Subject: Remote-controlled demolition robots for municipal works departments

We are the joint purchasing office of the country's municipal works departments. Our crews still break out walls, floors and ceilings by hand in occupied or unsafe buildings. We want a tracked, remote-controlled demolition robot of the one-tonne class, with a hydraulic breaker, so that nobody stands near the falling rubble. The framework tender is for 150 machines a year.

The robot must drive through doorways 900 mm wide and weigh no more than 1,300 kg with its breaker. It must drive at 2 km/h, climb 25° ramps and clear rubble and kerbs 70 mm high. Some sites need it craned in. From one standing place it must work all round, 3.0 m out from its middle and up to 3.5 m high, without tipping.

It must carry our standard breaker: 140 kg, 45 l/min at 150 bar. The breaker's 310 x 240 mm back flange has six M16 threads, in two rows 192 mm apart at 120 mm pitch. Other tools weigh up to 160 kg.

Power comes from 400 V, 32 A site sockets to IEC 60309, which have their own residual-current protection. Expect dust, falling concrete and 35 °C. The operator works by radio, with a cable as a fallback. The remote stop must reach PL d of ISO 13849-1, and a lost link must stop the machine.

Our own workshops will maintain the robots for years with ordinary tools, and the tender scores this. This is a premium purchase: reliability counts for more than price.

The maker is a builder of welded machinery. It has no budget for press tools or casting dies, and its deburring drum takes nothing longer than 300 mm.

# The design

**1. What tips it: 160 kg at the end of the arm**

The worst case is the heaviest tool, held out sideways. At full stretch its centre is 2.81 m from the slewing axis. I estimate 840 kg for the machine below the arm, and 92 kg for the second arm, third arm and links.

- On tracks as wide as the doorway allows, the machine would tip 450 mm from its middle. It has 840 x 0.45 = 378 kg·m to hold it down, and the tool alone takes 160 x 2.36 = 378. It falls over.
- Four folding legs put the outer edge of the feet 695 mm out. Now 840 x 0.695 = 584 kg·m stands against 160 x 2.12 + 92 x 0.95 = 427, a factor of about 1.4.

So the machine drives narrow and works wide. Tracks and body are 780 mm over all, and the folded legs stay inside that.

**2. Only a round turret slews**

Turning the whole upper body would be simpler for the hoses. But the hood's rear corner is 775 mm from the slewing axis, so it would sweep past the machine's own leg tips at 720 mm. The 400 V supply would also have to pass through the joint. I keep motor, pump, tank and cabinet on the chassis and slew only the arm, its valves and a control box. A rotary union carries four oil passages, and a slip ring carries 24 V, CAN and the stop channels. Rotation is endless.

**3. Oil for everything**

The breaker needs 45 l/min at 150 bar, which is 11.3 kW, so a pump is aboard anyway. Electric arm actuators would be a second system. A 70 mm cylinder gives 50 kN at 130 bar and shrugs off blows.

A 15 kW, 28 A motor leaves room for the controls on a 32 A socket. The 18 cm³ pump at 2,930 rpm gives 53 l/min. Full flow at 180 bar would take 15.8 kW, so the pump is power limited.

The tank holds about 374 x 274 x 203 mm = 21 l of oil, which the pump turns over in 24 s. The tank therefore cannot shed the heat; that is left to a 5 kW cooler with two fans.

**4. Three arms, with one cylinder across two joints**

The arms are 685, 975 and 820 mm long, with 1,194 mm from the last pivot to the chisel's tip.

- Forward: 5 + 573 + 966 + 814 + 1,194 = 3.55 m from the slewing axis.
- Up: 600 + 685 + 884 + 737 + 1,194 = 4.1 m.

The second arm's cylinder could stand on the first arm, but its force would then bend that arm and its weight would ride on it. I stand it on the turret. When the first arm swings from 83° to 60°, the second arm only drops from 49° to 44°, so the tool stays nearly level. The price is that the second arm's range depends on the first arm. Stroke sensors on both cylinders let the controller end it.

**5. Needed against given**

All at full stretch with 160 kg; cylinders on their shortest loaded lever, at 130 bar for the three arms and 180 bar for the others. Why the arms get less stands with the weak spots.

| Axis | Needs | Gives |
|---|---|---|
| First arm | 6.0 kN·m, less 2.5 from the second arm's cylinder | 4.6 kN·m |
| Second arm | 4.5 kN·m | 6.8 kN·m |
| Third arm | 2.3 kN·m | 3.0 kN·m |
| Tool tilt | 160 kg x 0.45 m = 0.7 kN·m | 1.1 kN·m |
| Slew, to 36°/s in 1 s | 1.0 kN·m | 1.7 kN·m |
| Leg, arm out over it, 60 % of the weight | 6.8 kN x 0.48 m = 3.3 kN·m | 3.3 kN·m |
| Tracks, 25° ramp | 4.8 kN + about 1 kN rolling | 2 x 550 N·m / 0.134 m = 8.2 kN |

The slew ring sees about 6 kN·m of tilt. Its twelve inner M12 screws on a 310 mm circle then take 4 x 6,000 / (12 x 0.31) = 6.5 kN at most. The cylinders' 30 mm pins see most in a leg that holds 250 bar: in double shear, 62 kN / (2 x 701 mm²) = 44 MPa.

**6. Joints that survive hammering**

A plain pin would hammer its fork's bore oval. At each end of an arm pin, a cap and a bolt drive a slit taper sleeve up a cone until it grips the bore. The pin turns only in greased bushes, which a workshop can replace. Welded forks scatter, so shims take up the width.

**7. Tracks for rubble**

Bought rubber belts run on a 14-tooth sprocket, a sprung idler and one roller a side. The belly is ramped at both ends, so rubber meets a kerb first. The spans beside the roller have no skid. I estimate that a stair nose under about 3.4 kN can push the belt up to the frame. That stays open: the frame needs a skid on each side of the roller before release.

**8. Stops that cut everything**

The radio receiver and the button on the hood both act on two channels of a safety relay. The relay drops the motor's contactor and the supply of all valve coils. A lost link opens the same contacts. Load-holding valves hold the cylinders, and sprung brakes hold tracks and slew. There are no joint encoders: the operator works by eye.

**9. Hoses**

Hoses between fixed fittings bend on five diameters or more, and the suction hose on a radius of 150 mm. SAE 100R4 asks for about 200 mm at 1 1/4 inch, so a more flexible suction hose or a wider bend is needed. The tool hoses lie in a free bow beside the second arm's pivot, which full reach draws nearly straight. Several hoses pass within 2 mm of metal, so they get thin woven nylon chafe sleeves before they are laid; the model draws them bare.

**Making, at 150 a year**

- Structure: S355 plate, laser-cut, folded and welded. This needs no dies, and a change costs only a new cutting file. Pivot bores and slew-ring seats are machined after welding.
- Hubs, bosses, pins, bushes and rollers: turned. Pins are 42CrMo4, induction hardened and ground.
- Sprockets: cut from 450 HB wear plate.
- Slew pinion: 42CrMo4, hobbed and broached.
- Covers: vacuum-formed ABS, 4.1 mm thick, which needs only simple forms and asks for draft and round corners. Their screws bear on steel sleeves.
- Exposed edges: small pieces are tumbled. Large ones are chamfered on a router or brushed by hand.
- Bought: motor, pump, valves, cylinders, hydraulic motors, union, slew ring, belts, cooler, switchgear and breaker.

**Assembly and service**

1. Weld and paint; press in bushes and wheel bearings.
2. Build up the track frames and motors, then fit the belts.
3. Bolt on both leg brackets from inside the tub.
4. Lower in the chassis valves, the motor with its pump, and the tank; lay the hoses to tracks and legs.
5. Fit the deck with the union, then the deck cover, screw the hoses onto the union's rotor, then lower the turret with its ring over them.
6. Build the arm outward from its base.
7. Fit valves, control box, hood frame, cooler and cabinet.
8. Lay the other hoses and the cables; fill, bleed and test; fit the other covers.

In service the pump drops out through a manhole in the belly. The slew ring's outer screws are reached through plugged holes in the turret, and new oil goes in through the filter.

**Check against the brief**

- 900 mm doorway: met, 780 mm with legs folded and the control lead unhooked.
- 1,300 kg: met, 1,130 kg with the breaker.
- 3.0 m out, all round: met, 3.1 m from the machine's middle over the rear, the shortest side. There the first arm must stand at about 65°, so that the second arm's cylinder clears the hood.
- 3.5 m up: met, 4.1 m.
- Not tipping: factor 1.4 on estimated masses; to be tested, also with one leg taking more than half the load. That leg needs its cylinder's full 180 bar, so cylinder and load-holding valve are rated and set to hold 250 bar, 1.4 times as much.
- 2 km/h: met, 298°/s on a 134 mm radius is 2.5 km/h.
- 25° ramp: drive force met; stability to be tested.
- 70 mm kerbs and rubble: 74 mm on unloaded rubber, not yet shown under load. The belly's screw heads clear 84 mm, but the ring that seats each track motor hangs lower, in the narrow gap beside the track. Fully round, and on a tread 16 mm high, it would clear only 65 mm. So its lower edge is cut flat by 5 mm, level with the motor's own flange, and the tread is 20 mm high: 65 + 5 + 4 = 74 mm. Each of the six wheels puts 1.9 kN on about 59 cm² of tread, or 0.3 MPa, which I estimate to flatten it by 1 mm. The height must still be measured with the machine's full weight on the rubber. Another 3 mm of wear would use up the rest, so the belts need a wear limit or a taller tread.
- Breaker and 160 kg tools: met for flow, flange and holding torque. Not for pressure: the valve block limits the tool to 150 bar, and the hoses take their share. The limit must rise by that loss, yet stay under the pump's 175 bar cut-off.
- 32 A socket: met when running, 28 A for the motor + 3 A for the controls = 31 A. For starting, the soft starter's current limit must still be matched to the site's breaker.
- 35 °C: to be tested. The cooler sheds 5 kW at 33 K, so oil would reach about 68 °C if it takes up no more than 5 kW and the motor doesn't warm the cooler's air; both are to be worked out.
- Dust and falling concrete: to be tested.
- Radio, with a cable as a fallback: met, the receiver takes both.
- Stop on a lost link: met, it opens both stop channels.
- PL d: the receiver is rated for it; the whole chain is to be validated.
- Craning: four eyes in the turret's lugs; level hanging to be tested.
- Ordinary tools: met for the routine jobs above.
- No press tools or casting dies: met.
- Premium price: not costed.

A weak spot I don't accept: at 180 bar, a cylinder stalled against a jammed chisel would take the arms to an estimated 320 MPa of 355. A broken arm drops its tool, so the valve block limits the three arms' cylinders to 130 bar. Their load-holding valves yield at 130 bar too, or a driven arm could overload a held one. That makes 320 x 130 / 180 = 231 MPa, a factor of 1.5, to be tested, and leaves 4.6, 6.8 and 3.0 kN·m against the 3.5, 4.5 and 2.3 needed. That factor is against yield; the welds' fatigue life under hammering must be worked out before release.

Weak spots to close before production: boring the welded forks in line needs fixtures that the shop has yet to make. Brushing large plates by hand adds a step that it does not have today and must set up.

design.py (build123d, millimetres) builds the pieces and their assembly, and ends with product, the parts list, where each made piece names the folder of its shop programs. Its other words: bodies: what moves as one, the first standing still; joins: how the copies of a body hold; joints: a tree, each at 0 in the pose drawn; loops: pins that close a linkage; couples: gears, screws, belts and cables; cables: drawn only; order: each copy with the way it comes from, and how far; show: about six seconds of the product at work; yearly: how many are made in a year; spec: the ratings, loads, sizes and flows of such a product; drives: what moves each axis; tools: tool points with their payload. Part 1 of 6:

FILE: design.py
"""Remote-controlled demolition robot of the one-tonne class, with a hydraulic breaker.

The tracks run along y, with the hood at the rear (-y). Legs, arms and links are drawn flat in XY, with their pins along Z.
"""
import math
from collections import defaultdict
from contextlib import contextmanager
from functools import cache
from typing import NamedTuple

from build123d import *


# ---------------------------------------------------------------- stock
T1, T2, T3, T5, T6, T8, T10, T13, T16, T19, T25 = 1.52, 2.28, 3.04, 4.76, 6.35, 7.94, 9.53, 12.7, 15.88, 19.05, 25.4
SHELL, COVER_HOLE, SLEEVE_D, SLEEVE_FLANGE = 4.1, 13, 10.8, 1  # wall of the formed covers, and the steel sleeves in their screw holes
TURRET_SLEEVE_L = 4.6
CLEAR = {3: 3.4, 4: 4.5, 5: 5.5, 6: 6.6, 8: 9, 10: 11, 12: 13.5, 16: 17.5}  # ISO 273 medium
WELD_GAP = 0.3  # a boss in its cut hole
LEAD_IN = 1
ADAPTORS, ADAPTOR_L, SPOT_FACE = {10: (1, 8, 14), 14: (1.5, 12, 19), 16: (1.5, 12, 22), 22: (1.5, 14, 27)}, 14, 3  # ISO 9974 studs: pitch, length, across flats
ELBOWS = {"Elbow": {10: 10.5, 14: 14, 16: 16.5, 22: 21.5}, "Long elbow": {10: 38, 14: 60, 22: 66}}  # banjo elbows by thread: from the port's face to the hose's axis
ELBOW_NOSE = {10: 19, 14: 22.5, 16: 25, 22: 29}
HOSE_BEND, HOSE_NUT, HOSE_STRAIGHT, FERRULE_WALL = 5, 27, 2.5, 2.5  # a hose bends on 5 diameters, and beyond its nut runs straight for 2.5: one in its ferrule, the rest behind it

# ---------------------------------------------------------------- pivots: the forks of arm and legs have one width
MAIN_PIN, LINK_PIN, PIN_PLAY = 40, 30, 0.12  # pressed in, a bush closes to 0.05 of play
FORK_IN, FORK_OUT, EYE_GAP = 54.8, 67.5, 35  # from the middle plane
PIN_L, PIN_BOLT, PIN_THREAD, PIN_DRILLED = 2 * FORK_OUT - 2, 12, 24, 30
CONE_AT, CONE_STEP, CONE_ANGLE, CAP_AT, TAPER_SLEEVE_L, TAPER_GRIP = FORK_OUT - 12, 1, 10, FORK_OUT + 1.5, 12.5, 0.06  # expander pins
BOSS_D, CAP_D, CAP_T = {MAIN_PIN: 66, LINK_PIN: 52}, {MAIN_PIN: 54, LINK_PIN: 40}, 6
HUB_L, BUSH_WALL, BUSH_L, BUSH_FLANGE, BUSH_COLLAR, BUSH_PRESS = 100, 3, 30, 3, 9, 0.08
SHIM_D, SHIM_T = {MAIN_PIN: 50, LINK_PIN: 42}, 1.5  # DIN 988: packs of 0 to 3 take up a welded fork's scatter and leave 0.3 of play a side
NIPPLE = 8  # M8 x 1, DIN 71412
EAR_PIN_L, CLIP_AT, CLIP_GROOVE, CLIP_SLOT, CLIP_T = 106, 47.9, 28.6, 1.6, 1.5  # DIN 471
CROSS_PIN, CROSS_PIN_L, CROSS_PIN_AT, CROSS_PIN_ANGLE = 5, 50, -EYE_GAP - T10 / 2, -20  # ISO 8752


class Ram(NamedTuple):
    """A hydraulic cylinder. closed: from pin to pin; tube_end: from the rear pin; valve_at and side: where its valve and pipe lie, along it and in degrees round it."""
    bore: float
    rod: float
    stroke: float
    closed: float
    tube_end: float
    valve_at: float
    side: float


RAMS = {"Reach": Ram(70, 36, 285, 565, 480, 130, 90), "Lift": Ram(70, 36, 365, 555, 505, 170, 180), "Dipper": Ram(63, 35, 290, 477, 425, 130, 180),
        "Tilt": Ram(50, 30, 225, 473, 407, 130, 180), "Leg": Ram(56, 32, 180, 348, 310, 130, 180)}
SENSED_RAMS, RAM_SENSOR_AT, RAM_SENSOR_H = ("Reach", "Lift"), 70, 9  # a rail on the barrel reads a magnet in the piston
RAM_HOLDS = {"Reach": 130, "Lift": 130, "Dipper": 130, "Tilt": 180, "Leg": 250}  # the bar at which each load-holding valve yields: early for the arms, so that a jammed chisel can't break them
RAM_WALL, RAM_NECK, RAM_BASE, RAM_PISTON, EYE_D, EYE_W, RAM_VALVE = 5, 28, 20, 36, 50, 68, (50, 22, 44)

# ---------------------------------------------------------------- tracks
TRACK_X, TRACK_W, TRACK_PITCH, TRACK_LINKS, SPROCKET_TEETH = 300, 180, 60, 42, 14
WHEELBASE = (TRACK_LINKS - SPROCKET_TEETH) / 2 * TRACK_PITCH
WHEEL_R, CORE_R, CARCASS_R, TREAD_R, HORN_H, HORN_ROW = 118, 130, 140, 160, 20, (15, 29)
DRIVE_WINDOW, TOOTH_R, TOOTH_ROOT, TOOTH_TIP = (30, 28), 150, 26, 14
AXLE_Z = 186  # the legs hold the tracks 26 off the floor
SPROCKET_AT, IDLER_AT = (-WHEELBASE / 2, AXLE_Z), (WHEELBASE / 2, AXLE_Z)
ROLLER_R, ROLLER_WAIST = 62, (37, HORN_ROW[1] + 2)  # the waist, as (radius, half length)
ROLLER_AT = (0, AXLE_Z - WHEEL_R + ROLLER_R)
BEARING_BORE, BEARING_D, BEARING_W, BEARING_AT, SEAL_W = 30, 62, 16, 23.5, 7  # 6206 and DIN 3760 AS
BORE_CLIP_AT, BORE_CLIP_GROOVE, BORE_CLIP_SLOT, BORE_CLIP_T = BEARING_AT + BEARING_W, 65, 2.15, 2  # DIN 472
WHEEL_L, WHEEL_BORE, IDLER_HUB_D = 100, BEARING_D - 0.02, 80  # N7
AXLE_D, AXLE_COLLAR, AXLE_NOSE, AXLE_BOLT, AXLE_THREAD, AXLE_DRILLED, AXLE_HOLE = BEARING_BORE - 0.01, 36, (1.3, 2.5), 16, 26, 33, 16.5  # h6
FRAME_IN, YOKE_PLAY = 66.3, 1.5  # all round the yoke, for bending, welding and paint
AXLE_HALF, AXLE_FILLET = FRAME_IN - YOKE_PLAY - T13, 0.8
FRAME_HALF, FRAME_Z, FRAME_Y = FRAME_IN + T6, (155, 278), (-262, 445)
TRACK_FRAME = [(FRAME_HALF, FRAME_Z[0]), (FRAME_HALF, FRAME_Z[1], 15), (-FRAME_HALF, FRAME_Z[1], 15), (-FRAME_HALF, FRAME_Z[0])]
PAD_Y, PAD_Z, PAD, PAD_PITCH = (-180, 70), 208, (150, 90), 90
PAD_BOLTS = [(y + step, PAD_Z) for y in PAD_Y for step in (-PAD_PITCH / 2, PAD_PITCH / 2)]
YOKE_TAIL, YOKE_BACK, YOKE_Z, YOKE_TRAVEL = 200, 268, (168, 232), (-55, 20)  # back to fit the track, forward to take up its wear
SLIDE_Y, SLIDE_TOP, FRAME_CHIN, IDLER_SLOT = 140, 256, (335, 212), (262, 30)
HORN_SLOT, FRAME_BROW = (345, 2 * HORN_ROW[1] + 18), (418, 240)  # horns and carcass clear the frame at full recoil
TENSION_WALL, TENSION_Z, ADJUSTER_L, ADJUSTER_ROD, GREASE_VALVE_Y, GREASE_WINDOW = -110, 215, 305, 30, 118, 36
TRACK_PORTS, CASE_DRAIN_AT = (180, 16), -50  # the work ports as (x, half pitch), and the drain from the motor's flange
DRUM_D, DRIVE_FLANGE_D, DRIVE_PILOT, DRIVE_PCD, DRIVE_BOLTS, DRIVE_CLOCK = 126, 172, 120, 150, 6, -90

# ---------------------------------------------------------------- chassis
TUB_HALF, TUB_Y, TUB_Z, DECK_Z = TRACK_X - FRAME_HALF - T25, 550, 120, 440
TUB = [(-TUB_HALF, DECK_Z), (-TUB_HALF, TUB_Z, 10), (TUB_HALF, TUB_Z, 10), (TUB_HALF, DECK_Z)]
BELLY = ((-505.2, TUB_Z + 5), (-TUB_Y, 145))  # the tub rises at both ends, so that the tracks meet a kerb first
DOUBLER_Y, DOUBLER_Z, DOUBLER_X = (-290, 214), (TUB_Z + 17, DECK_Z - 6), TUB_HALF - T5 - T10
FLOOR_Z, DECK_TOP = TUB_Z + T5, DECK_Z + T10
MANHOLE_Y, MANHOLE, MANHOLE_LAP, AIR_SLOTS, AIR_SLOT = 118, (260, 256), 34, (163, 182, 201), (220, 10)
MANHOLE_BOLTS = [(x * (MANHOLE[0] + MANHOLE_LAP) / 2, MANHOLE_Y + y) for x in (-1, 1) for y in (-80, 80)]
RAIL_W, RAIL_Y, DECK_BOLT_X, DECK_BOLT_Y = 46, (-520, 430), 226, (-490, -310, -130, 70, 230, 405)
HALF_W, REAR_Y, AXIS_Y, HOOD_HALF, WING_ANGLE = 390, -563, 150, 305, 40
CORNER_Y = REAR_Y + (HALF_W - HOOD_HALF) * math.tan(math.radians(WING_ANGLE))
SKIRT_TOP, RIM_FOOT, RIM_Z, RIM_R, WELL_R = 519, 520, 560, 20, 356
DECK_POSTS = [(x, y) for x in (-335, 335) for y in (-470, -130)]
POST_D, POST_THREAD, POST_DRILLED = 19.05, 16, 21

# ---------------------------------------------------------------- outriggers, as (outward, up)
LEG_Y, LEG_HINGE, LEG_EAR, LEG_EYE, LEG_RANGE = 690, (165, 310), (160, 420), (573, 112), [-8, 102]
LEG_SHOULDER, LEG_NOSE, LEG_CHIN, SOLE_X = (288, 408), (720, 78), (720, 32), (600, 695)
LEG_SIDE = [(110, 262, 8), (SOLE_X[0] + 8, T10), (SOLE_X[1] - 5, T10), (*LEG_CHIN, 6), (*LEG_NOSE, 6), (*LEG_SHOULDER, 4), (255, 366, 25), (142, 362, 40)]
LEG_HOLES = {14: [(515, 138)], 24: [(482, 162)]}  # by diameter
EAR_GUARD_HALF, EAR_GUARD_TOP, EAR_GUARD_SCREW = 47.6, 36, 85
EAR_GUARD = [(-50, -EAR_GUARD_HALF), (EAR_GUARD_TOP, -EAR_GUARD_HALF, 2.5), (EAR_GUARD_TOP, EAR_GUARD_HALF, 2.5), (-50, EAR_GUARD_HALF)]
EAR_GUARD_SIDE = [(-32, -48, 55), (112, -48, 70), (112, 60), (-22, 60)]
CHEEK_TOP, EAR_R, TOW_HOLE, TOW_Z = 394, 30, 40, 338
NECK, NECK_Z, HOSE_WAY, HOSE_WAY_Z, HOSE_GROMMET = (152.4, 101.6), 325, 46, 308, (44, 36)
NOSE_WAY, TAIL_WAY = 80, HOSE_WAY + 10  # holes for the legs' hoses, which turn close behind the nose plate
BRACKET_BOLTS = [(x, z) for x in (-104, 104) for z in (240, 305, 370)]
NECK_L = LEG_Y - EYE_GAP - T10 - TUB_Y - T13 - T16

# ---------------------------------------------------------------- power unit and tank
MOUNT_H, MOTOR_H, MOTOR_FACE_Y, MOTOR_L, BELL_L, PUMP_L = 25, 132, -80, 440, 130, 147
MOTOR_Z = FLOOR_Z + MOUNT_H + MOTOR_H
MOTOR_FEET = [(x, y) for x in (-108, 108) for y in (-89, -267)]  # IEC 132M
MOTOR_FOOT_T, MOTOR_FOOT_HOLE, MOUNT_STUD = 15, 12, 28
MOTOR_PCD, MOTOR_SPIGOT, MOTOR_FLANGE_T, MOTOR_FLANGE_HOLE, MOTOR_SHAFT, MOTOR_SHAFT_L = 265, 230, 14, 14.5, 38, 80  # IEC FF265
PUMP_PILOT, PUMP_BOLTS, PUMP_SHAFT, PUMP_SHAFT_L = 101.6, 146, 22.2, 41  # SAE B
TANK_HALF, TANK_Y, TANK_Z = 190, (MOTOR_FACE_Y + BELL_L + PUMP_L + PUMP_SHAFT_L + 12, 524), (FLOOR_Z + T19, 392)  # the pump draws out of its coupling and drops through the manhole
SUCTION_D, SUCTION_BORE, SUCTION_BEAD, SUCTION_L, SUCTION_IN = 31.75, 27, 34, 55, 8  # for a hose of 1 1/4 inch
SUCTION_AT, PUMP_INLET, HOSE_CLIP_AT = (-160, 168), (66, 22, 150), 16  # as (x, z) on the tank, and the knee of the pump's suction elbow
SUCTION_BEND, INLET_TAIL, INLET_THREAD, INLET_DEPTH = 150, 46, 33, 18  # M33 x 2, ISO 9974
BAND_W, BAND_T, WORM_D, WORM_L, WORM_AT = 12, 0.7, 7.6, 18, SUCTION_D / 2 + 5  # DIN 3017
BAFFLE_Y, BAFFLE_TOP, BAFFLE_GATE = 350, 290, 90
TANK = [(-TANK_HALF, TANK_Z[1]), (-TANK_HALF, TANK_Z[0], 5), (TANK_HALF, TANK_Z[0], 5), (TANK_HALF, TANK_Z[1])]
TANK_FEET, TANK_FOOT_X, TANK_BOSS_D = (315, 470), 130, 45
FULL_Z, LOW_OIL_Z, SIGHT_X, SIGHT_WINDOW = 350, 270, 160, 36  # the rods draw the level down by 16, and a slope of 30 degrees by 35 at the float
HATCH_AT, HATCH_ANGLE, HATCH_RUN, HATCH_W, HATCH_HOLE, GASKET_T = (-76, 435), 15, 70, 120, 78, 2
HATCH_BOLT_R = (HATCH_W + HATCH_HOLE) / 4
HATCH_BOLTS = [(end * (HATCH_RUN / 2 + x), y) for end in (-1, 1) for x, y in ((0, -HATCH_BOLT_R), (HATCH_BOLT_R, 0), (0, HATCH_BOLT_R))]
LIMITER_T, BONDED_SEAL_T = 1.6, 1  # washers in the gasket let it be squeezed by 20 %
DRAIN, DRAIN_RING_T = 14, 1.5  # M14 x 1.5, DIN 908 and DIN 7603
HATCH_PORTS, PORT = [(0, 0), (45, 0), (-45, 0)], 22  # M22 x 1.5, ISO 9974
LEAK_PORT_AT, LEAK_PORT, DIP_PIPE = (21, -28), 14, (10, 160)  # M14 x 1.5: the motors' drain ends below the lowest oil level
MANIFOLD, MANIFOLD_AT, CARTRIDGE_PITCH = (146, 120, 51), (141, 325), 35  # the valves of tracks and legs, as (y, z) on the right wall
MANIFOLD_BOLTS = [(x * CARTRIDGE_PITCH, y * CARTRIDGE_PITCH / 2) for x in (-1, 1) for y in (-1, 1)]
COIL_H = 44

# ---------------------------------------------------------------- hood, as (y, z)
HOOD_FRONT, HOOD_TOP, HOOD_KNEE, HOOD_BROW, HOOD_R = -265, 918, 735, -440, 60
HOOD = [(HOOD_FRONT, 880, HOOD_R), (-365, HOOD_TOP, HOOD_R), (HOOD_BROW, HOOD_TOP, HOOD_R), (REAR_Y, HOOD_KNEE, HOOD_R)]
HOOD_LID = [(HOOD_FRONT, RIM_Z + 1), *[(y, z, r - T2) for y, z, r in HOOD], (REAR_Y, 528)]
FLANK_X, FLANK_R, FLANK_SCREWS = 368, 22, [(-495, 645), (-305, 645)]
FLANK = [(250, 480), (345, 480), (FLANK_X, 600, 200), (FLANK_X, 740, 500), (330, 950), (250, 950)]  # as (x, z)
FLANK_VENT = [(-508, 668, 8), (-468, 668, 8), (-458, 770, 8), (-498, 770, 8)]
LID_SCREW_X, LID_SCREW_Z = 268, (558, 590)
GRILLE_HALF, GRILLE_Z, WING_Z, WING_L, WING_BOLT_AT, WING_BOLT_Z = 228, (402, 668), (436, 545), 90, 58, (466, 502)
SLOT_H, SLOTS = 28, [(644, 200), (594, 200), (544, 190), (494, 162), (444, 135)]  # height, half length
MESH_PITCH, MESH_HOLE, MESH_SCREW = 15, 13, (213, 651)
STOP_Z, STOP_HOLE, STOP_COLLAR, CONTROL_LEAD_AT = 700, 22.3, (60, 20), (214, 619)  # IEC 60947-5-1
DISPLAY_AT, DISPLAY, DISPLAY_SCREWS = (-92, 56), (92, 54, 10), 70  # on the slope, from its knee
STRAP_AT, STRAP_SCREWS = (-245, 56), 56
HOOD_FRAME_X, SHELF_Z, HOOD_FOOT_X, HOOD_FOOT_Y = 245, 668, 282, (-455, -375)
HOOD_FRAME_Y = (REAR_Y + T2 + T8, HOOD_FRONT - T2 - T8)
HOOD_FRAME = [(299, DECK_TOP + T5), (HOOD_FRAME_X, DECK_TOP + T5, 5), (HOOD_FRAME_X, SHELF_Z, 5), (-HOOD_FRAME_X, SHELF_Z, 5), (-HOOD_FRAME_X, DECK_TOP + T5, 5), (-299, DECK_TOP + T5)]
BRACE_W, BRACE_Y = 34, HOOD_FRAME_Y[1] - 6
CABLE_WAYS = {"mains": (1, -400, 495), "motor": (1, -400, 545), "harness": (-1, -330, 510), "loom": (-1, -350, 600), "controls": (-1, -420, 515)}  # side, y, z
CABLE_GROMMET, BAR_CLAMPS, RISER_CLAMP = 25, (-30, 125), (-469, 325)  # the mains lead's clamps under the hood, and as (y, z) on the tub's wall
CABLE_BAY_X, CABLE_BAY_Y = 350, (-440, -312)  # the cables rise through the deck cover under the flanks
COOLER, COOLER_Y, COOLER_BOLT_X, COOLER_PORTS = (400, 56, 205), -522, (-182, 182), ((-218, 570), (-218, 620))
SHROUD, FAN_X, FAN_PITCH, FAN_BORE = 16, (-100, 100), 176, 182
FILTER_AT, FILL_THREAD, FILL_HOLE = (-345, 620), 18, 40
CABLE_POST, CABLE_ARM_Z, CABLE_ARM_L, CABLE_ARM_W, CABLE_POST_D = (42, -532), 835, 420, 25.4, 22.225
SOCKET_D, SOCKET_WALL, SOCKET_L, KEEPER_Z, KEEPER_SLOT, KEEPER_STOP = 28.575, 3, 140, 122, 11.113, 5.3
CABLE_EYE_AT, MAINS_INLET, COUPLER_D, COUPLER_L, LEAD_D, GROMMET_D = 232, (-172, 200), 30, 110, 9, 12
MAINS_D, MAINS_CLAMP, MAINS_CLAMP_BOLTS = 17, (50, 30, 36), 33  # DIN 3015


class Case(NamedTuple):
    """A folded steel case with welded ends and a screwed lid; it stands on z = 0."""
    length: float
    width: float
    height: float


CABINET, CABINET_Y, CABINET_FEET = Case(510, 190, 165), -375, [(x, y) for x in (-184, 205) for y in (-45, 45)]
CABINET_MOUNT_H, CABINET_STUD = 15, 15  # squat and hard: the cabinet's lowest mode lies above the breaker's blow rate
CABINET_Z = SHELF_Z + CABINET_MOUNT_H
SWITCHGEAR = {"Motor breaker": (-142, 55, 100, 110), "Contactor": (-80, 45, 92, 86), "Soft starter": (-25, 55, 130, 125), "Power supply": (39, 63, 114, 125),
              "Control breaker": (93, 36, 70, 85), "Safety relay": (124, 23, 112, 100), "Terminal strip": (163, 50, 48, 60)}  # place, width, depth, height
EARTH_AT, LID_EARTH_AT, DECK_EARTH_AT = (0, 24), (150, 30), (275, -200)
TOP_HAT, TOP_HAT_X = (35, 27, 7.5, 1), (-175, 195)  # EN 60715: over the lips, over the web, height, wall
CABINET_PORTS, CABINET_BOARD_AT = [(-50, 120), (0, 120), (50, 120), (45, 55)], (147, 88)
SWITCH_AT, SWITCH_NECK, SWITCH_HOLE = (CABINET_Y + CABINET_PORTS[3][0], CABINET_Z + CABINET_PORTS[3][1]), 100, 50  # the main switch, in the right flank
CASE_END_IN, FOAM_T, FOAM_GAP, CLINCH = 3, 8, 5.6, {5: (6.4, 8.7, 2)}  # clinch nuts: hole, body, height
GLAND, GLAND_THREAD, GLAND_L = 25, 8, 35  # M25 x 1.5, EN 62444

# ---------------------------------------------------------------- slew and turret; x points along the arm
SLEW = -12
MODULE, RING_TEETH, PINION_TEETH, BACKLASH, PINION_ANGLE = 5, 90, 17, 0.3, 124
RING_Z, RING_H, RING_STEP, RING_BORE, RACE_D, OUTER_PCD, INNER_PCD, RING_BOLTS = 465, 40, 10, 270, 345, 395, 310, 16
SEAT_D, RING_PILOT, RECESS_BORE, SEAT_JIG_PCD = (290, 432), RACE_D + 0.1, 262, 318  # a spigot centres the gear ring, and a recess the inner ring
PINION_R = MODULE * (RING_TEETH + PINION_TEETH) / 2
RING_COUNTERBORE, ACCESS_HOLE, INNER_ACCESS = {"outer": 14, "inner": 16}, 20, (147, 24)  # the way to the inner screws, as (angle, diameter)
GEAR_GUARD_R, GEAR_GUARD_H, GEAR_GUARD_ARC = 320, 56, 323
SLEW_PILOT, SLEW_BOLTS, SLEW_FLANGE, SLEW_SHAFT = 82.55, 106.4, 15, 38  # SAE A
SPLINES, SPLINE_MAJOR, SPLINE_MINOR, SPLINE_TIP, SPLINE_ROOT, SPLINE_PLAY = 14, 32, 27.6, 2, 4.3, 0.02  # ANSI B92.1, 1 1/4 inch, 12/24 pitch; straight flanks
TURRET_Z, TURRET_R = RING_Z + RING_H + RING_STEP, 326
TURRET_TOP = TURRET_Z + T16
TURRET_UNDER = TURRET_TOP - T19
HATCH_NOTCH = ((232, TURRET_R + 30), (-100, 100), 20)  # slewed over the tank's hatch, it lets this out
NOTCH_LID = [(220, TURRET_TOP), (300, TURRET_TOP, 5), (300, TURRET_UNDER - GEAR_GUARD_H)]
NOTCH_LID_EARS, NOTCH_LID_SCREWS = (280, 125), [(x, y) for x in (236, 266) for y in (-112, 112)]
DECK_LID_SCREW, SCUPPER, SCUPPER_X = (108, -28), (46, 140), 351
UNION_D, UNION_Z, ROTOR_D, UNION_PCD, HOSE_SLOT, HOSE_SLOT_Y = 110, (-80, 20), 92, 136, (200, 44), -94
GALLERY_Z = {"pressure": 386, "return": 403, "load sensing": 416, "drain": 426}
UNION_PORTS = {"pump": ("pressure", -123, 22), "filter": ("return", -62, 22), "feed": ("pressure", 5, 16, "Elbow", 165), "back": ("return", 93, 16, "Elbow", -12),
               "signal": ("load sensing", 22, 10, "Elbow", -65), "left drain": ("drain", -108, 10), "right drain": ("drain", -73, 10), "tank": ("drain", 115, 14)}  # gallery, angle, thread, fitting, swivel
ROTOR_PORT_Z, DRAIN_GROMMET = 489, (28, 20)
ROTOR_HOSES = {"pressure": (-54, 22, 13, 20), "return": (-126, 22, -20, 20), "load sensing": (-90, 14, -15, 8), "drain": (60, 14, 0, 12)}  # angle, thread, lean from upright, diameter
BOOT, BOOT_T, BOOT_SCREWS = ((-130, 130), (-142, -70), 10), 5, [(-114, HOSE_SLOT_Y), (40, -128), (114, HOSE_SLOT_Y)]
UNION_DOGS, DOG_D, DOG_BUSH, ROTOR_GAP = 70, 12, 22, 3
SLIP_RING_D, SLIP_RING_BORE, SLIP_RING_SCREWS, SLIP_RING_Z, SLIP_RING_OUT = 40, 22, 52, (UNION_Z[0] - 14, UNION_Z[0]), (-70, 92, ROTOR_PORT_Z)
COVER_Z, COVER_GAP, COVER_TOP, COVER_SLOPE, CROWN_R, CROWN_Y, COVER_R = 566, 120, {-1: 930, 1: 865}, 13.5, 430, 70, 40
WAIST = [(310, 500), (391, 705, 50), (366, 1060)]  # as (radius, z): the covers stay inside the width over the tracks
FLARE = math.degrees(math.atan2(WAIST[1][0] - WAIST[0][0], WAIST[1][1] - WAIST[0][1]))
WINDOW = [(-352, 745, 12), (-247, 745, 8), (-270, 817, 16), (-346, 817, 12)]  # as (x, z)
TAB_ANGLES, TAB_W, TAB_SCREW = (30, 90, 152), 26, 105  # the screw, up the flare
SECTIONS, SECTION_W, VALVE_X, VALVE_Y, VALVE_Z, VALVE_FOOT_X = 6, 36, -54, (-232, -135), (550, 690), 151
VALVE_FEET = [(VALVE_X + side * VALVE_FOOT_X, y) for side in (-1, 1) for y in (-220, -186)]
CONTROL_BOX, CONTROL_AT, CONTROL_FEET, BUFFER_H = Case(216, 124, 66), (72, 190), [(x, y) for x in (-45, 70) for y in (-22, 28)], 20
BOARD, BOARD_HOLES, STANDOFF_H = (190, 104, 1.6), [(x, y) for x in (-90, 0, 90) for y in (-47, 47)], 12
BOARD_PLUGS = {"supply": (-82, 26), "bus": (-82, -28), "sensor": (-24, 42), "start": (-40, -42), "coils A": (62, -43), "coils B": (62, 43)}
RECEIVER, RECEIVER_SCREWS = (130, 80, 42), 100

# ---------------------------------------------------------------- arm: each link from its own pivot, x toward the next
A2_AT, REACH_FOOT, LIFT_FOOT = (5, 600), (-185, 630), (133, 570)
SLING_HOLE, SLING_EYES = 34, [(200, 612), (-270, 640)]  # above the folded machine's centre of mass
ARM1_L, ARM1_ANGLE, HORN = 685, 83.3, (706, 112)
ARM2_L, ARM2_ANGLE, LIFT_EYE, DIPPER_FOOT = 975, 49, (225, -84), (354, -108)
ARM3_L, ARM3_ANGLE, DIPPER_EYE, TILT_FOOT, ROCKER_AT = 820, -50, (145, -80), (100, 140), (665, -30)
ROCKER_L, TILT_EYE, PUSH_L = 265, (165, 26), 185
TOOL_ANGLE, HOLDER_EYE = -29, (65, 145)
RANGES = {"A2": [-50, 45], "A3": [-88, 9], "A4": [-22, 98], "A5": [-108, 42]}
NARROW = 38  # inside of the first and third arms' sides; the second arm forks over both
# Outlines run counterclockwise round circles (x, y, radius); a negative radius is a hollow.
TURRET_LUG = [(-240, TURRET_TOP, 0), (188, TURRET_TOP, 0), (*SLING_EYES[0], 33), (*SLING_EYES[1], 36)]
ARM1_SIDE = [(0, 0, 42), (220, 0, 50), (600, 0, 50), (ARM1_L, 0, 48), (*HORN, 35), (570, 152, -90)]
ARM2_SIDE = [(0, 0, 44), (120, -110, -60), (*LIFT_EYE, 42), (290, -175, -55), (*DIPPER_FOOT, 36), (460, -106, -60), (ARM2_L, 0, 42), (280, 0, 58)]
ARM3_SIDE = [(0, 0, 42), (*DIPPER_EYE, 36), (262, -126, -60), (720, -32, 45), (ARM3_L, 0, 41), (660, 220, -200), (195, 105, -60), (*TILT_FOOT, 35)]
WEBS = {"First arm back": ((14.5, 36), (700, 60)), "First arm belly": ((689.5, -43), (14.5, -36)), "Third arm back": ((10, 50), (650, 15))}  # outer faces
ARM1_DRAIN, ARM1_DRAIN_IN = 10, 20  # in back and belly, just above the foot's hub
ARM2_BACK = [(925, 39), (280, 54, 15), (55, 43)]
ARM2_BELLY, ARM2_VENT = [(63, 34), (108, -43, 15), (805, -38, 15), (913, 27.5)], 8  # folded up to the back inside both forks, it closes the box against twist
ARM3_BELLY = [(31, -13.5), (260, -61, 15), (725, -71)]  # runs on over the cylinder's eye to the hub
GUIDES = {"Hose loop": (295, -15, 95), "Hose bridge": (755, -55, 165)}  # x, y, span
GUIDE_ROD, GUIDE_H, GUIDE_R, CABLE_EYE_SPAN = 9.525, 62, 15, 40
GUARD_HALF, GUARD_TOP, GUARD_L, GUARD_SCREW_X = 36, 41, 410, -48
SLIDER_X, SLIDER_SCREWS, SLIDER_PLAY = -425, 39, 0.4  # the play, a side, takes up the scatter of the folded guard
GUARD = [(-32, -GUARD_HALF), (GUARD_TOP, -GUARD_HALF, 4), (GUARD_TOP, GUARD_HALF, 4), (-32, GUARD_HALF)]
PLATE_X, PLATE_Y, PLATE_W = 135, (-100, 210), 240
TOOL_BOLTS = [(y, z) for y in (-65, 55, 175) for z in (-96, 96)]
BREAKER_PORTS, BREAKER_FITTINGS, PORT_ROOM = [(135, 96), (95, 96), (0, -96)], [(22,), (22,), (14, "Long elbow", 90)], 20  # pressure, return and drain: outside the rockers, with room for a socket
TOOL_HOSE_TURN, TOOL_HOSE_BEND = 62, 110  # from their bows into the breaker
TOOL_HOSE_LAYER, TOOL_HOSE_SLACK = 106, 210  # from the arm's middle plane, and how far they bow out from there beside A3
TILT_HOSE_LIFT = 8  # over the head of the A3 pin's bolt
BREAKER_X, BREAKER_Y, BREAKER_FLANGE, BREAKER_L, CHISEL_D, CHISEL_TIP = PLATE_X + T19, 88, 20, 666, 50, 1040
BLOW, OVERRUN, CHISEL_PLAY = 60, 5, 25  # the piston's stroke before and after it strikes, and the chisel's

X, Y, Z = Vector(1, 0, 0), Vector(0, 1, 0), Vector(0, 0, 1)
CUT = Mode.SUBTRACT
ON_BASE = (Align.CENTER, Align.CENTER, Align.MIN)


# ================================================================ outlines and features
def polar(radius, angle):
    return Vector(radius * math.cos(math.radians(angle)), radius * math.sin(math.radians(angle)))


def heading(v):
    return math.degrees(math.atan2(v.Y, v.X))


def bolt_circle(diameter, count, start=0.0):
    return [tuple(polar(diameter / 2, start + 360 * k / count))[:2] for k in range(count)]


def closed(turns):
    """A face from (start, middle, end) of each corner, joined by straight lines; a sharp corner has no middle."""
    edges = []
    for (start, middle, end), following in zip(turns, turns[1:] + turns[:1]):
        if middle is not None:
            edges.append(Edge.make_three_point_arc(start, middle, end))
        if (following[0] - end).length > 1e-6:
            edges.append(Edge.make_line(end, following[0]))
    face = Face(Wire(edges))
    return face if face.normal_at().Z > 0 else -face


def outline(corners):
    """A face from corners (x, y) or (x, y, radius)."""
    points, turns = [Vector(c[:2]) for c in corners], []
    for k, (corner, p) in enumerate(zip(corners, points)):
        r = corner[2] if len(corner) > 2 else 0
        u, v = (points[k - 1] - p).normalized(), (points[(k + 1) % len(points)] - p).normalized()
        half = math.radians(u.get_angle(v)) / 2
        turns.append((p + u * (r / math.tan(half)), p + (u + v).normalized() * (r / math.sin(half) - r), p + v * (r / math.tan(half))) if r else (p, None, p))
    return closed(turns)


def wrap(circles):
    """A face whose edge runs counterclockwise round circles (x, y, radius), tangent to each."""
    normals = []
    for a, b in zip(circles, circles[1:] + circles[:1]):
        span = Vector(b[:2]) - Vector(a[:2])
        normals.append(heading(span) - math.degrees(math.acos((a[2] - b[2]) / span.length)))
    turns = []
    for k, (x, y, r) in enumerate(circles):
        centre, sweep = Vector(x, y), (normals[k] - normals[k - 1]) % math.copysign(360, r)
        turns.append((centre + polar(r, normals[k - 1]), centre + polar(r, normals[k - 1] + sweep / 2) if r else None, centre + polar(r, normals[k])))
    return closed(turns)


def inset(corners, by, ends=False):
    """The same corners moved to the left of their run; with ends, the run is open."""
    points, moved = [Vector(c[:2]) for c in corners], []
    for k, (corner, p) in enumerate(zip(corners, points)):
        u, v = (p - points[k - 1]).normalized(), (points[(k + 1) % len(points)] - p).normalized()
        if ends:
            u, v = (v, v) if k == 0 else (u, u) if k == len(points) - 1 else (u, v)
        q = p + Z.cross(u + v) * (by / (1 + u.dot(v)))
        moved.append((q.X, q.Y, *[r - by * math.copysign(1, u.cross(v).Z) for r in corner[2:]]))
    return moved


def folded(path, thickness):
    """The section of a bent sheet that lies to the left of path; the radii are inside radii."""
    skin = list(path)
    for k in range(1, len(path) - 1):
        a, b, c = (Vector(p[:2]) for p in path[k - 1:k + 2])
        skin[k] = (b.X, b.Y, path[k][2] + thickness * ((b - a).cross(c - b).Z > 0))
    return outline(skin + inset(skin, thickness, ends=True)[::-1])


def gear(teeth):
    """An involute spur gear of 20 degrees with a tooth on +x."""
    pitch = MODULE * teeth / 2
    base, root, tip = pitch * math.cos(math.radians(20)), pitch - 1.25 * MODULE, pitch + MODULE
    involute = lambda r: math.degrees(math.tan(math.acos(base / r)) - math.acos(base / r))
    half = lambda r: 90 / teeth - math.degrees(BACKLASH / 2 / pitch) + involute(pitch) - involute(max(r, base))
    blend = 0.46 * MODULE  # root fillet
    foot, edges = max(base, root + blend), []
    hollow = [(root + blend * (1 - math.sin(turn)), half(root + blend) + math.degrees(blend * (1 - math.cos(turn)) / root)) for turn in (0, math.pi / 4, math.pi / 2)]
    flank = [foot + (tip - foot) * (k / 4) ** 1.5 for k in range(5)]
    for k in range(teeth):
        at = 360 * k / teeth
        for side in (-1, 1):
            edges.append(Edge.make_spline([polar(r, at + side * half(r)) for r in flank]))
            edges.append(Edge.make_three_point_arc(*[polar(r, at + side * angle) for r, angle in hollow]))
            if foot == base:
                edges.append(Edge.make_line(polar(root + blend, at + side * half(base)), polar(base, at + side * half(base))))
        edges.append(Edge.make_three_point_arc(polar(tip, at - half(tip)), polar(tip, at), polar(tip, at + half(tip))))
        edges.append(Edge.make_three_point_arc(polar(root, at + hollow[-1][1]), polar(root, at + 180 / teeth), polar(root, at + 360 / teeth - hollow[-1][1])))
    return Face(Wire(edges))


def block(xs, ys, zs, mode=Mode.ADD, radius=0):
    """Feature: a box between the given limits, its edges rounded by radius."""
    box = Solid.make_box(*(abs(b - a) for a, b in (xs, ys, zs)), Plane((min(xs), min(ys), min(zs))))
    add(box.fillet(radius, box.edges()) if radius else box, mode=mode)


def drum(starts, way, diameter, length, mode=Mode.ADD):
    """Feature: a cylinder from each start along way."""
    add([Solid.make_cylinder(diameter / 2, length, Plane(Vector(p), z_dir=way)) for p in starts], mode=mode)


def drill(starts, way, diameter, depth):
    """Feature: a plain hole from each start along way."""
    drum(starts, way, diameter, depth, CUT)


def prism(plane, face, start, end, mode=Mode.ADD):
    """Feature: a face on plane, extruded between two offsets."""
    extrude(plane.offset(start) * face, amount=end - start, dir=plane.z_dir, mode=mode)


def plate(face, thickness, *holes):
    """A flat piece on z = 0, with holes given as (diameter, centres)."""
    with BuildPart() as piece:
        with BuildSketch():
            add(face)
            for diameter, centres in holes:
                with Locations(*centres):
                    Circle(diameter / 2, mode=CUT)
        extrude(amount=thickness)
    return piece.part


def panel(xs, ys, radius=0):
    return outline([(xs[0], ys[0], radius), (xs[1], ys[0], radius), (xs[1], ys[1], radius), (xs[0], ys[1], radius)])


def disc(diameter):
    return Face(Wire.make_circle(diameter / 2))


def both(size):
    return (-size, size)


def turned(profile):
    """A round piece about Z from its half section (radius, z)."""
    with BuildPart() as piece:
        with BuildSketch(Plane.XZ):
            add(outline(profile))
        revolve(axis=Axis.Z)
    return piece.part


def sleeve(outside, bore, start, end, edge=LEAD_IN):
    """The half section of a tube with all four edges chamfered."""
    r, b = outside / 2, bore / 2
    return [(b + edge, start), (r - edge, start), (r, start + edge), (r, end - edge), (r - edge, end), (b + edge, end), (b, end - edge), (b, start + edge)]


PITCH = {3: 0.5, 4: 0.7, 5: 0.8, 6: 1, 8: 1.25, 10: 1.5, 12: 1.75, 16: 2}
TAP_DRILL = {4: 3.3, 5: 4.2, 6: 5, 8: 6.8, 10: 8.5, 12: 10.2, 16: 14}


def blind_thread(start, way, size, thread, drilled):
    """Feature: a tapped hole with the drilled run-out under it."""
    drill([start], way, size, thread)
    drill([start], way, TAP_DRILL[size], drilled)


def seat(pin):
    """The cut hole that takes a welded boss or hub."""
    return BOSS_D[pin] + WELD_GAP


def point(frame, *xyz):
    return (frame * Pos(Vector(*xyz))).position


def way_of(frame, way):
    return point(frame, way) - frame.position


def facing(at, way, x_dir=None):
    """A place at a point, with its Z along way."""
    return Plane(Vector(at), x_dir=x_dir, z_dir=way).location


def oil_port(place, thread, kind="Adaptor", swivel=0):
    """A tapped port, with Z out of its face, and the kind of fitting in it; an elbow's nose is swivelled from X."""
    return place * Rot(0, 0, swivel), thread, kind


def nose_of(place, thread, kind):
    """Where the hose starts on a port's fitting, with Z along the hose."""
    return place * (facing((ELBOW_NOSE[thread], 0, ELBOWS[kind][thread]), X) if kind in ELBOWS else Pos(0, 0, ADAPTOR_L))


# ================================================================ pivots
def cone_radius(size, z):
    return (size - PIN_PLAY) / 2 - CONE_STEP - (z - CONE_AT) * math.tan(math.radians(CONE_ANGLE))


@cache
def pivot_pin(size):
    half = [(cone_radius(size, PIN_L / 2), PIN_L / 2), (cone_radius(size, CONE_AT), CONE_AT), ((size - PIN_PLAY) / 2, CONE_AT - CONE_STEP)]
    with BuildPart() as pin:
        add(turned([(0, PIN_L / 2), *half, *[(r, -z) for r, z in half[::-1]], (0, -PIN_L / 2)]))
        for end in (-1, 1):
            blind_thread(Z * (end * PIN_L / 2), Z * -end, PIN_BOLT, PIN_THREAD, PIN_DRILLED)
    return pin.part


def taper_sleeve(size):
    """Slit: its cap drives it up the pin's cone until it grips the fork's bore, so the pin neither turns nor hammers there."""
    start, outside = CAP_AT - TAPER_SLEEVE_L, (size + TAPER_GRIP) / 2
    with BuildPart() as ring:
        add(turned([(cone_radius(size, start), start), (outside, start), (outside, CAP_AT), (cone_radius(size, CAP_AT), CAP_AT)]))
        block((0, size), both(0.75), (start, CAP_AT), CUT)
    return ring.part


@cache
def pivot_hub(size):
    with BuildPart() as hub:
        add(turned(sleeve(BOSS_D[size], size + 2 * BUSH_WALL, -HUB_L / 2, HUB_L / 2)))
        drill([(0, 0, 0)], X, NIPPLE, BOSS_D[size])
    return hub.part


@cache
def pivot_bush(size):
    """The flange stands on z = 0 and takes the thrust; the sleeve is pressed into the hub."""
    bore, fit, rim = size / 2, (size + BUSH_PRESS) / 2 + BUSH_WALL, size / 2 + BUSH_COLLAR
    return turned([(bore + 0.5, -BUSH_L), (fit - 0.6, -BUSH_L), (fit, 2 - BUSH_L), (fit, 0), (rim, 0), (rim, BUSH_FLANGE - 0.5), (rim - 0.5, BUSH_FLANGE),
                   (bore + LEAD_IN, BUSH_FLANGE), (bore, BUSH_FLANGE - LEAD_IN), (bore, 0.5 - BUSH_L)])


@cache
def pivot_cap(size):
    r, bore = CAP_D[size] / 2, CLEAR[PIN_BOLT] / 2
    return turned([(bore, 0), (r, 0), (r, CAP_T - 1.5), (r - 1.5, CAP_T), (bore, CAP_T)])


def make_main_pin():
    return pivot_pin(MAIN_PIN)


def make_link_pin():
    return pivot_pin(LINK_PIN)


def make_main_hub():
    return pivot_hub(MAIN_PIN)


def make_link_hub():
    return pivot_hub(LINK_PIN)


def make_main_bush():
    return pivot_bush(MAIN_PIN)


def make_link_bush():
    return pivot_bush(LINK_PIN)


def make_main_cap():
    return pivot_cap(MAIN_PIN)


def make_link_cap():
    return pivot_cap(LINK_PIN)


def make_main_taper_sleeve():
    return taper_sleeve(MAIN_PIN)


def make_link_taper_sleeve():
    return taper_sleeve(LINK_PIN)


def make_main_boss():
    return turned(sleeve(BOSS_D[MAIN_PIN], MAIN_PIN, 0, FORK_OUT - FORK_IN))


def make_leg_boss():
    return turned(sleeve(BOSS_D[LINK_PIN], LINK_PIN, 0, FORK_OUT - FORK_IN))


def make_eye_boss():
    """Reaches in from a fork's side to a cylinder's eye."""
    return turned(sleeve(BOSS_D[LINK_PIN], LINK_PIN, 0, FORK_OUT - EYE_GAP))


def make_ear_pin():
    """Held by circlips, so that the leg folds over its ends; a spring pin through the inner cheek keeps it from turning."""
    with BuildPart() as pin:
        Cylinder((LINK_PIN - PIN_PLAY) / 2, EAR_PIN_L)
        chamfer(pin.edges().filter_by(GeomType.CIRCLE), LEAD_IN)
        with BuildSketch(Plane.XY.offset(CLIP_AT), Plane.XY.offset(-CLIP_AT - CLIP_SLOT)):
            Circle(LINK_PIN)
            Circle(CLIP_GROOVE / 2, mode=CUT)
        extrude(amount=CLIP_SLOT, mode=CUT)
        drill([(-LINK_PIN, 0, CROSS_PIN_AT)], X, CROSS_PIN, 2 * LINK_PIN)
    return pin.part


# ================================================================ chassis
DRIVE_SEAT_BOLTS = bolt_circle(DRIVE_PCD, DRIVE_BOLTS, DRIVE_CLOCK)  # the first lies under the floor
ON_HATCH = Pos(*HATCH_AT) * Rot(0, 0, HATCH_ANGLE)
OUTER_BOLTS = bolt_circle(OUTER_PCD, RING_BOLTS, SLEW + 180 / RING_BOLTS)
UNDER_INNER_BOLTS = polar(INNER_PCD / 2, INNER_ACCESS[0])  # slewing brings each inner screw over this hole, which also drains the ring's bore

def make_tub():
    with BuildPart() as tub:
        prism(Plane.XZ, folded(TUB, T5), -TUB_Y, TUB_Y)
        with BuildSketch(Plane.YZ):  # track drives and track frames
            with Locations(SPROCKET_AT):
                Circle(DRIVE_PILOT / 2 + 1)
                with Locations(*DRIVE_SEAT_BOLTS[1:]):
                    Circle(CLEAR[10] / 2)
            with Locations(*PAD_BOLTS):
                Circle(CLEAR[16] / 2)
        extrude(amount=TUB_HALF, both=True, mode=CUT)
        for side in (-1, 1):  # the motors' holes run on through the bends, and drain the tub
            block((side * (TUB_HALF - 20), side * TUB_HALF), [SPROCKET_AT[0] + y for y in both(36)], (TUB_Z, AXLE_Z), CUT)
        drill([(x, MOTOR_FACE_Y + y, TUB_Z) for x, y in MOTOR_FEET] + [(x, y, TUB_Z) for x in both(TANK_FOOT_X) for y in TANK_FEET], Z, CLEAR[10], T5)
        with BuildSketch(Plane.XY.offset(TUB_Z)):  # the way to the pump, the union and the drain plugs
            with Locations((0, MANHOLE_Y)):
                RectangleRounded(*MANHOLE, 30)
            with Locations(UNDER_INNER_BOLTS + Y * AXIS_Y):
                Circle(INNER_ACCESS[1] / 2 + 4)
            with Locations(*MANHOLE_BOLTS):
                Circle(CLEAR[10] / 2)
            with Locations(*[(0, y) for y in TANK_FEET]):
                Circle(15)
        extrude(amount=T5, mode=CUT)
        ramp = [(-TUB_Y, TUB_Z), (BELLY[0][0] + 1, TUB_Z), (BELLY[0][0] + 1, TUB_Z + 17), (BELLY[0][0] - 24, TUB_Z + 17), (-TUB_Y, BELLY[1][1] - 3)]
        for end in (-1, 1):
            prism(Plane.YZ, outline([(end * y, z) for y, z in ramp]), *both(TUB_HALF), CUT)
    return tub.part


def end_plate(hose_way, *holes):
    return plate(panel(both(TUB_HALF + 2), (BELLY[1][1] - 6, DECK_Z), 8), T13, (CLEAR[16], BRACKET_BOLTS), (hose_way, [(0, HOSE_WAY_Z)]), *holes)


def make_nose_plate():
    return end_plate(NOSE_WAY, (SIGHT_WINDOW, [(-SIGHT_X, FULL_Z)]))


def make_tail_plate():
    with BuildPart() as tail:
        add(end_plate(TAIL_WAY, (GLAND, [MAINS_INLET])))
        with BuildSketch(), Locations(*[(0, z) for z in AIR_SLOTS]):  # the motor's air
            SlotOverall(*AIR_SLOT)
        extrude(amount=T13, mode=CUT)
    return tail.part


def make_belly_cover():
    return plate(Pos(0, MANHOLE_Y) * panel(*[both(size / 2 + MANHOLE_LAP) for size in MANHOLE], 20), T5, (CLEAR[10], MANHOLE_BOLTS))


def make_belly_plate():
    half, length = TUB_HALF - T5, round(math.dist(*BELLY))
    return plate(outline([(0, 14 - half), (24, -half), (length, -half), (length, half), (24, half), (0, half - 14)]), T5)


def make_wall_doubler():
    """Carries a track frame's moment from its pads to the floor and the deck"""
    return plate(panel(DOUBLER_Y, DOUBLER_Z, 20), T10, (CLEAR[16], PAD_BOLTS), (8, [Vector(MANIFOLD_AT) + Vector(p) for p in MANIFOLD_BOLTS]))


def make_clamp_shelf():
    """Carries the mains lead's clamp and guards it from below"""
    return plate(panel(both(MAINS_CLAMP[0] / 2 + 4), both(MAINS_CLAMP[1] / 2 + 3)), T10, (6, mirrored((MAINS_CLAMP_BOLTS / 2, 0))))


def make_deck_rail():
    return plate(panel((TUB_HALF, TUB_HALF + RAIL_W), RAIL_Y), T16, (12, [(DECK_BOLT_X, y) for y in DECK_BOLT_Y]))


def make_drive_ring():
    """Stiffens the tub's wall and centres a track motor. Its lower edge is cut level with the motor's flange, to clear a kerb."""
    with BuildPart() as ring:
        add(plate(disc(DRIVE_FLANGE_D + 10), T13, (DRIVE_PILOT + 0.2, [(0, 0)]), (CLEAR[10], DRIVE_SEAT_BOLTS)))
        block(both(DRIVE_FLANGE_D), (-DRIVE_FLANGE_D, -DRIVE_FLANGE_D / 2), (0, T13), CUT)
    return ring.part


def wing(side, along, out=0.0):
    """A point in plan on the slanted rear corner of the body."""
    p = Vector(HOOD_HALF, REAR_Y) + polar(along, WING_ANGLE) + polar(out, WING_ANGLE - 90)
    return (side * p.X, p.Y)


def wing_normal(side):
    return Vector(wing(side, 0, 1)) - Vector(wing(side, 0))


def body_plan(start, corner, nose):
    """The body in plan, counterclockwise from the right rear corner."""
    return [wing(1, start), (HALF_W, CORNER_Y, corner), (HALF_W, AXIS_Y + HALF_W, nose), (-HALF_W, AXIS_Y + HALF_W, nose), (-HALF_W, CORNER_Y, corner), wing(-1, start)]


SKIRT = body_plan(12, 10, HALF_W - T5)
GRILLE = [wing(1, WING_L), (HOOD_HALF, REAR_Y, 6), (-HOOD_HALF, REAR_Y, 6), wing(-1, WING_L)]


def make_deck():
    with BuildPart() as deck:
        with BuildSketch():
            add(outline(inset(body_plan(0, 15, HALF_W), 2)))
            add(panel(both(TUB_HALF + 2), (AXIS_Y, TUB_Y + T13), 8))
            add(panel(both(180), (-485, -272), 25), mode=CUT)  # hoses, cables and air
            add(ON_HATCH * oval(HATCH_W + 8), mode=CUT)  # the tank's hatch comes out here
            with Locations((0, AXIS_Y)):
                Circle(UNION_D / 2 + 0.5, mode=CUT)
                with Locations(UNDER_INNER_BOLTS):
                    Circle(INNER_ACCESS[1] / 2, mode=CUT)
                with GridLocations(2 * SCUPPER_X, 0, 2, 1):  # rubble that falls past the turret leaves here
                    RectangleRounded(*SCUPPER, 20, mode=CUT)
                with Locations(*bolt_circle(UNION_PCD, 4, 45)):
                    Circle(8 / 2, mode=CUT)
            with Locations(*[(x, y) for x in both(DECK_BOLT_X) for y in DECK_BOLT_Y]):
                Circle(CLEAR[12] / 2, mode=CUT)
            with Locations(*[(x, y) for x in both(HOOD_FOOT_X) for y in HOOD_FOOT_Y]):
                Circle(8 / 2, mode=CUT)
            with Locations(DECK_EARTH_AT, *[point(ON_HATCH, p) for p in mirrored(DECK_LID_SCREW)]):
                Circle(6 / 2, mode=CUT)
        extrude(amount=T10)
    return deck.part


def make_deck_lid():
    """Shuts the deck over the tank's hatch"""
    (x, y), r = DECK_LID_SCREW, HATCH_W / 2 + 12
    return plate(wrap([(-x, y, 12), (-HATCH_RUN / 2, 0, r), (HATCH_RUN / 2, 0, r), (x, y, 12), (HATCH_RUN / 2, 0, r), (-HATCH_RUN / 2, 0, r)]), T3, (CLEAR[6], mirrored(DECK_LID_SCREW)))


def make_skirt():
    with BuildPart() as skirt:
        prism(Plane.XY, folded(SKIRT, T5), DECK_TOP, SKIRT_TOP)
        for side in (-1, 1):
            drill([(*wing(side, WING_BOLT_AT), z) for z in WING_BOLT_Z], -wing_normal(side), CLEAR[10], T5)
    return skirt.part


def make_ring_seat():
    with BuildPart() as ring:
        add(plate(disc(SEAT_D[1]), RING_Z - DECK_TOP, (12, OUTER_BOLTS)))
        Cylinder(RING_PILOT / 2, T19, align=ON_BASE)
        Hole(SEAT_D[0] / 2)
        drill(bolt_circle(SEAT_JIG_PCD, 4), Z, CLEAR[8], T19)  # for the jigs
        drill([UNDER_INNER_BOLTS], Z, INNER_ACCESS[1], T19)
    return ring.part


def post(length):
    with BuildPart() as piece:
        Cylinder(POST_D / 2, length, align=ON_BASE)
        chamfer(piece.edges().sort_by(Axis.Z)[-1], LEAD_IN)
        blind_thread(Z * length, -Z, 8, POST_THREAD, POST_DRILLED)
    return piece.part


DECK_POST_L, FLANK_POST_L = RIM_Z - SHELL - DECK_TOP, FLANK_X - SHELL - HOOD_FRAME_X


def make_deck_post():
    return post(DECK_POST_L)


def make_flank_post():
    return post(FLANK_POST_L)


@cache
def deck_cover_body(wall):
    with BuildPart() as body:
        with BuildSketch(Plane.XY.offset(RIM_FOOT - 10)):
            add(outline(inset(body_plan(-70, 40, HALF_W), wall - 0.5)))
        extrude(amount=RIM_Z - RIM_FOOT + 10 - wall, taper=6)
        fillet(body.edges().group_by(Axis.Z)[-1], RIM_R - wall)
    return body.part


HALF_BAY = [(HOOD_HALF - 3, REAR_Y - 40), (HOOD_HALF - 3, CABLE_BAY_Y[0]), *[(CABLE_BAY_X, y) for y in CABLE_BAY_Y], (HOOD_HALF - 3, CABLE_BAY_Y[1]), (HOOD_HALF - 3, HOOD_FRONT - 1)]
HOOD_BAY = [(side * x, y, 8) for side in (1, -1) for x, y in HALF_BAY[::side]]


def make_deck_cover():
    with BuildPart() as cover:
        add(deck_cover_body(0))
        add(deck_cover_body(SHELL), mode=CUT)
        block(both(500), (REAR_Y + 22, 600), (RIM_FOOT, 600), Mode.INTERSECT)
        drill([(0, AXIS_Y, RIM_Z)], -Z, 2 * WELL_R, 10)
        prism(Plane.XY, outline(HOOD_BAY), RIM_FOOT, RIM_Z, CUT)
        drill([(*p, RIM_Z) for p in DECK_POSTS], -Z, COVER_HOLE, SHELL)
    return cover.part


# ================================================================ tracks, as (forward, up, across)
def make_track_frame():
    with BuildPart() as frame:
        prism(Plane.ZY, folded(TRACK_FRAME, T6), -FRAME_Y[1], -FRAME_Y[0])
        with BuildSketch():
            add(panel((FRAME_CHIN[0], FRAME_Y[1] + 30), (FRAME_Z[0] - 30, FRAME_CHIN[1]), 20))  # room for the idler's axle
            (brow, low), beyond = FRAME_BROW, FRAME_Y[1] + 10
            add(outline([(brow, FRAME_Z[1] + 1), (brow, SLIDE_TOP - 4, 4), (beyond, low), (beyond, FRAME_Z[1] + 1)]))
            with Locations((GREASE_VALVE_Y, TENSION_Z)):
                Circle(GREASE_WINDOW / 2)
        extrude(amount=FRAME_HALF, both=True, mode=CUT)
        for start, width in (IDLER_SLOT, HORN_SLOT):
            prism(Plane.XZ, panel((start, FRAME_Y[1] + 30), both(width / 2), 5), -FRAME_Z[1], T6 - FRAME_Z[1], CUT)
    return frame.part


def make_upper_slide():
    """The yoke bears on it right over the idler's axle. Both slides are welded along their ends and the edge away from the yoke."""
    return plate(panel((SLIDE_Y, FRAME_Y[1]), (YOKE_Z[1] + YOKE_PLAY, SLIDE_TOP)), T13)


def make_lower_slide():
    return plate(panel((SLIDE_Y, FRAME_CHIN[0] - 5), (FRAME_Z[0] - 5, YOKE_Z[0] - YOKE_PLAY)), T13)


def make_frame_pad():
    return plate(panel(both(PAD[0] / 2), both(PAD[1] / 2), 16), T25, (16, [(x, 0) for x in both(PAD_PITCH / 2)]))


def make_roller_hanger():
    return plate(wrap([(*ROLLER_AT, 30), (55, 195, 8), (-55, 195, 8)]), T13, (AXLE_HOLE, [ROLLER_AT]))


def make_tension_wall():
    return plate(panel(both(FRAME_HALF - T6), (160, SLIDE_TOP)), T19, (CLEAR[12], [(0, TENSION_Z)]))


def make_yoke_arm():
    (axle, z), (low, high), r = IDLER_AT, YOKE_Z, 34
    return plate(outline([(YOKE_TAIL, low, 3), (axle - r, low, 2), (axle - r / 2, z - r, 20), (axle + r, z - r, r), (axle + r, high, 10), (YOKE_TAIL, high, 3)]), T13, (AXLE_HOLE, [IDLER_AT]))
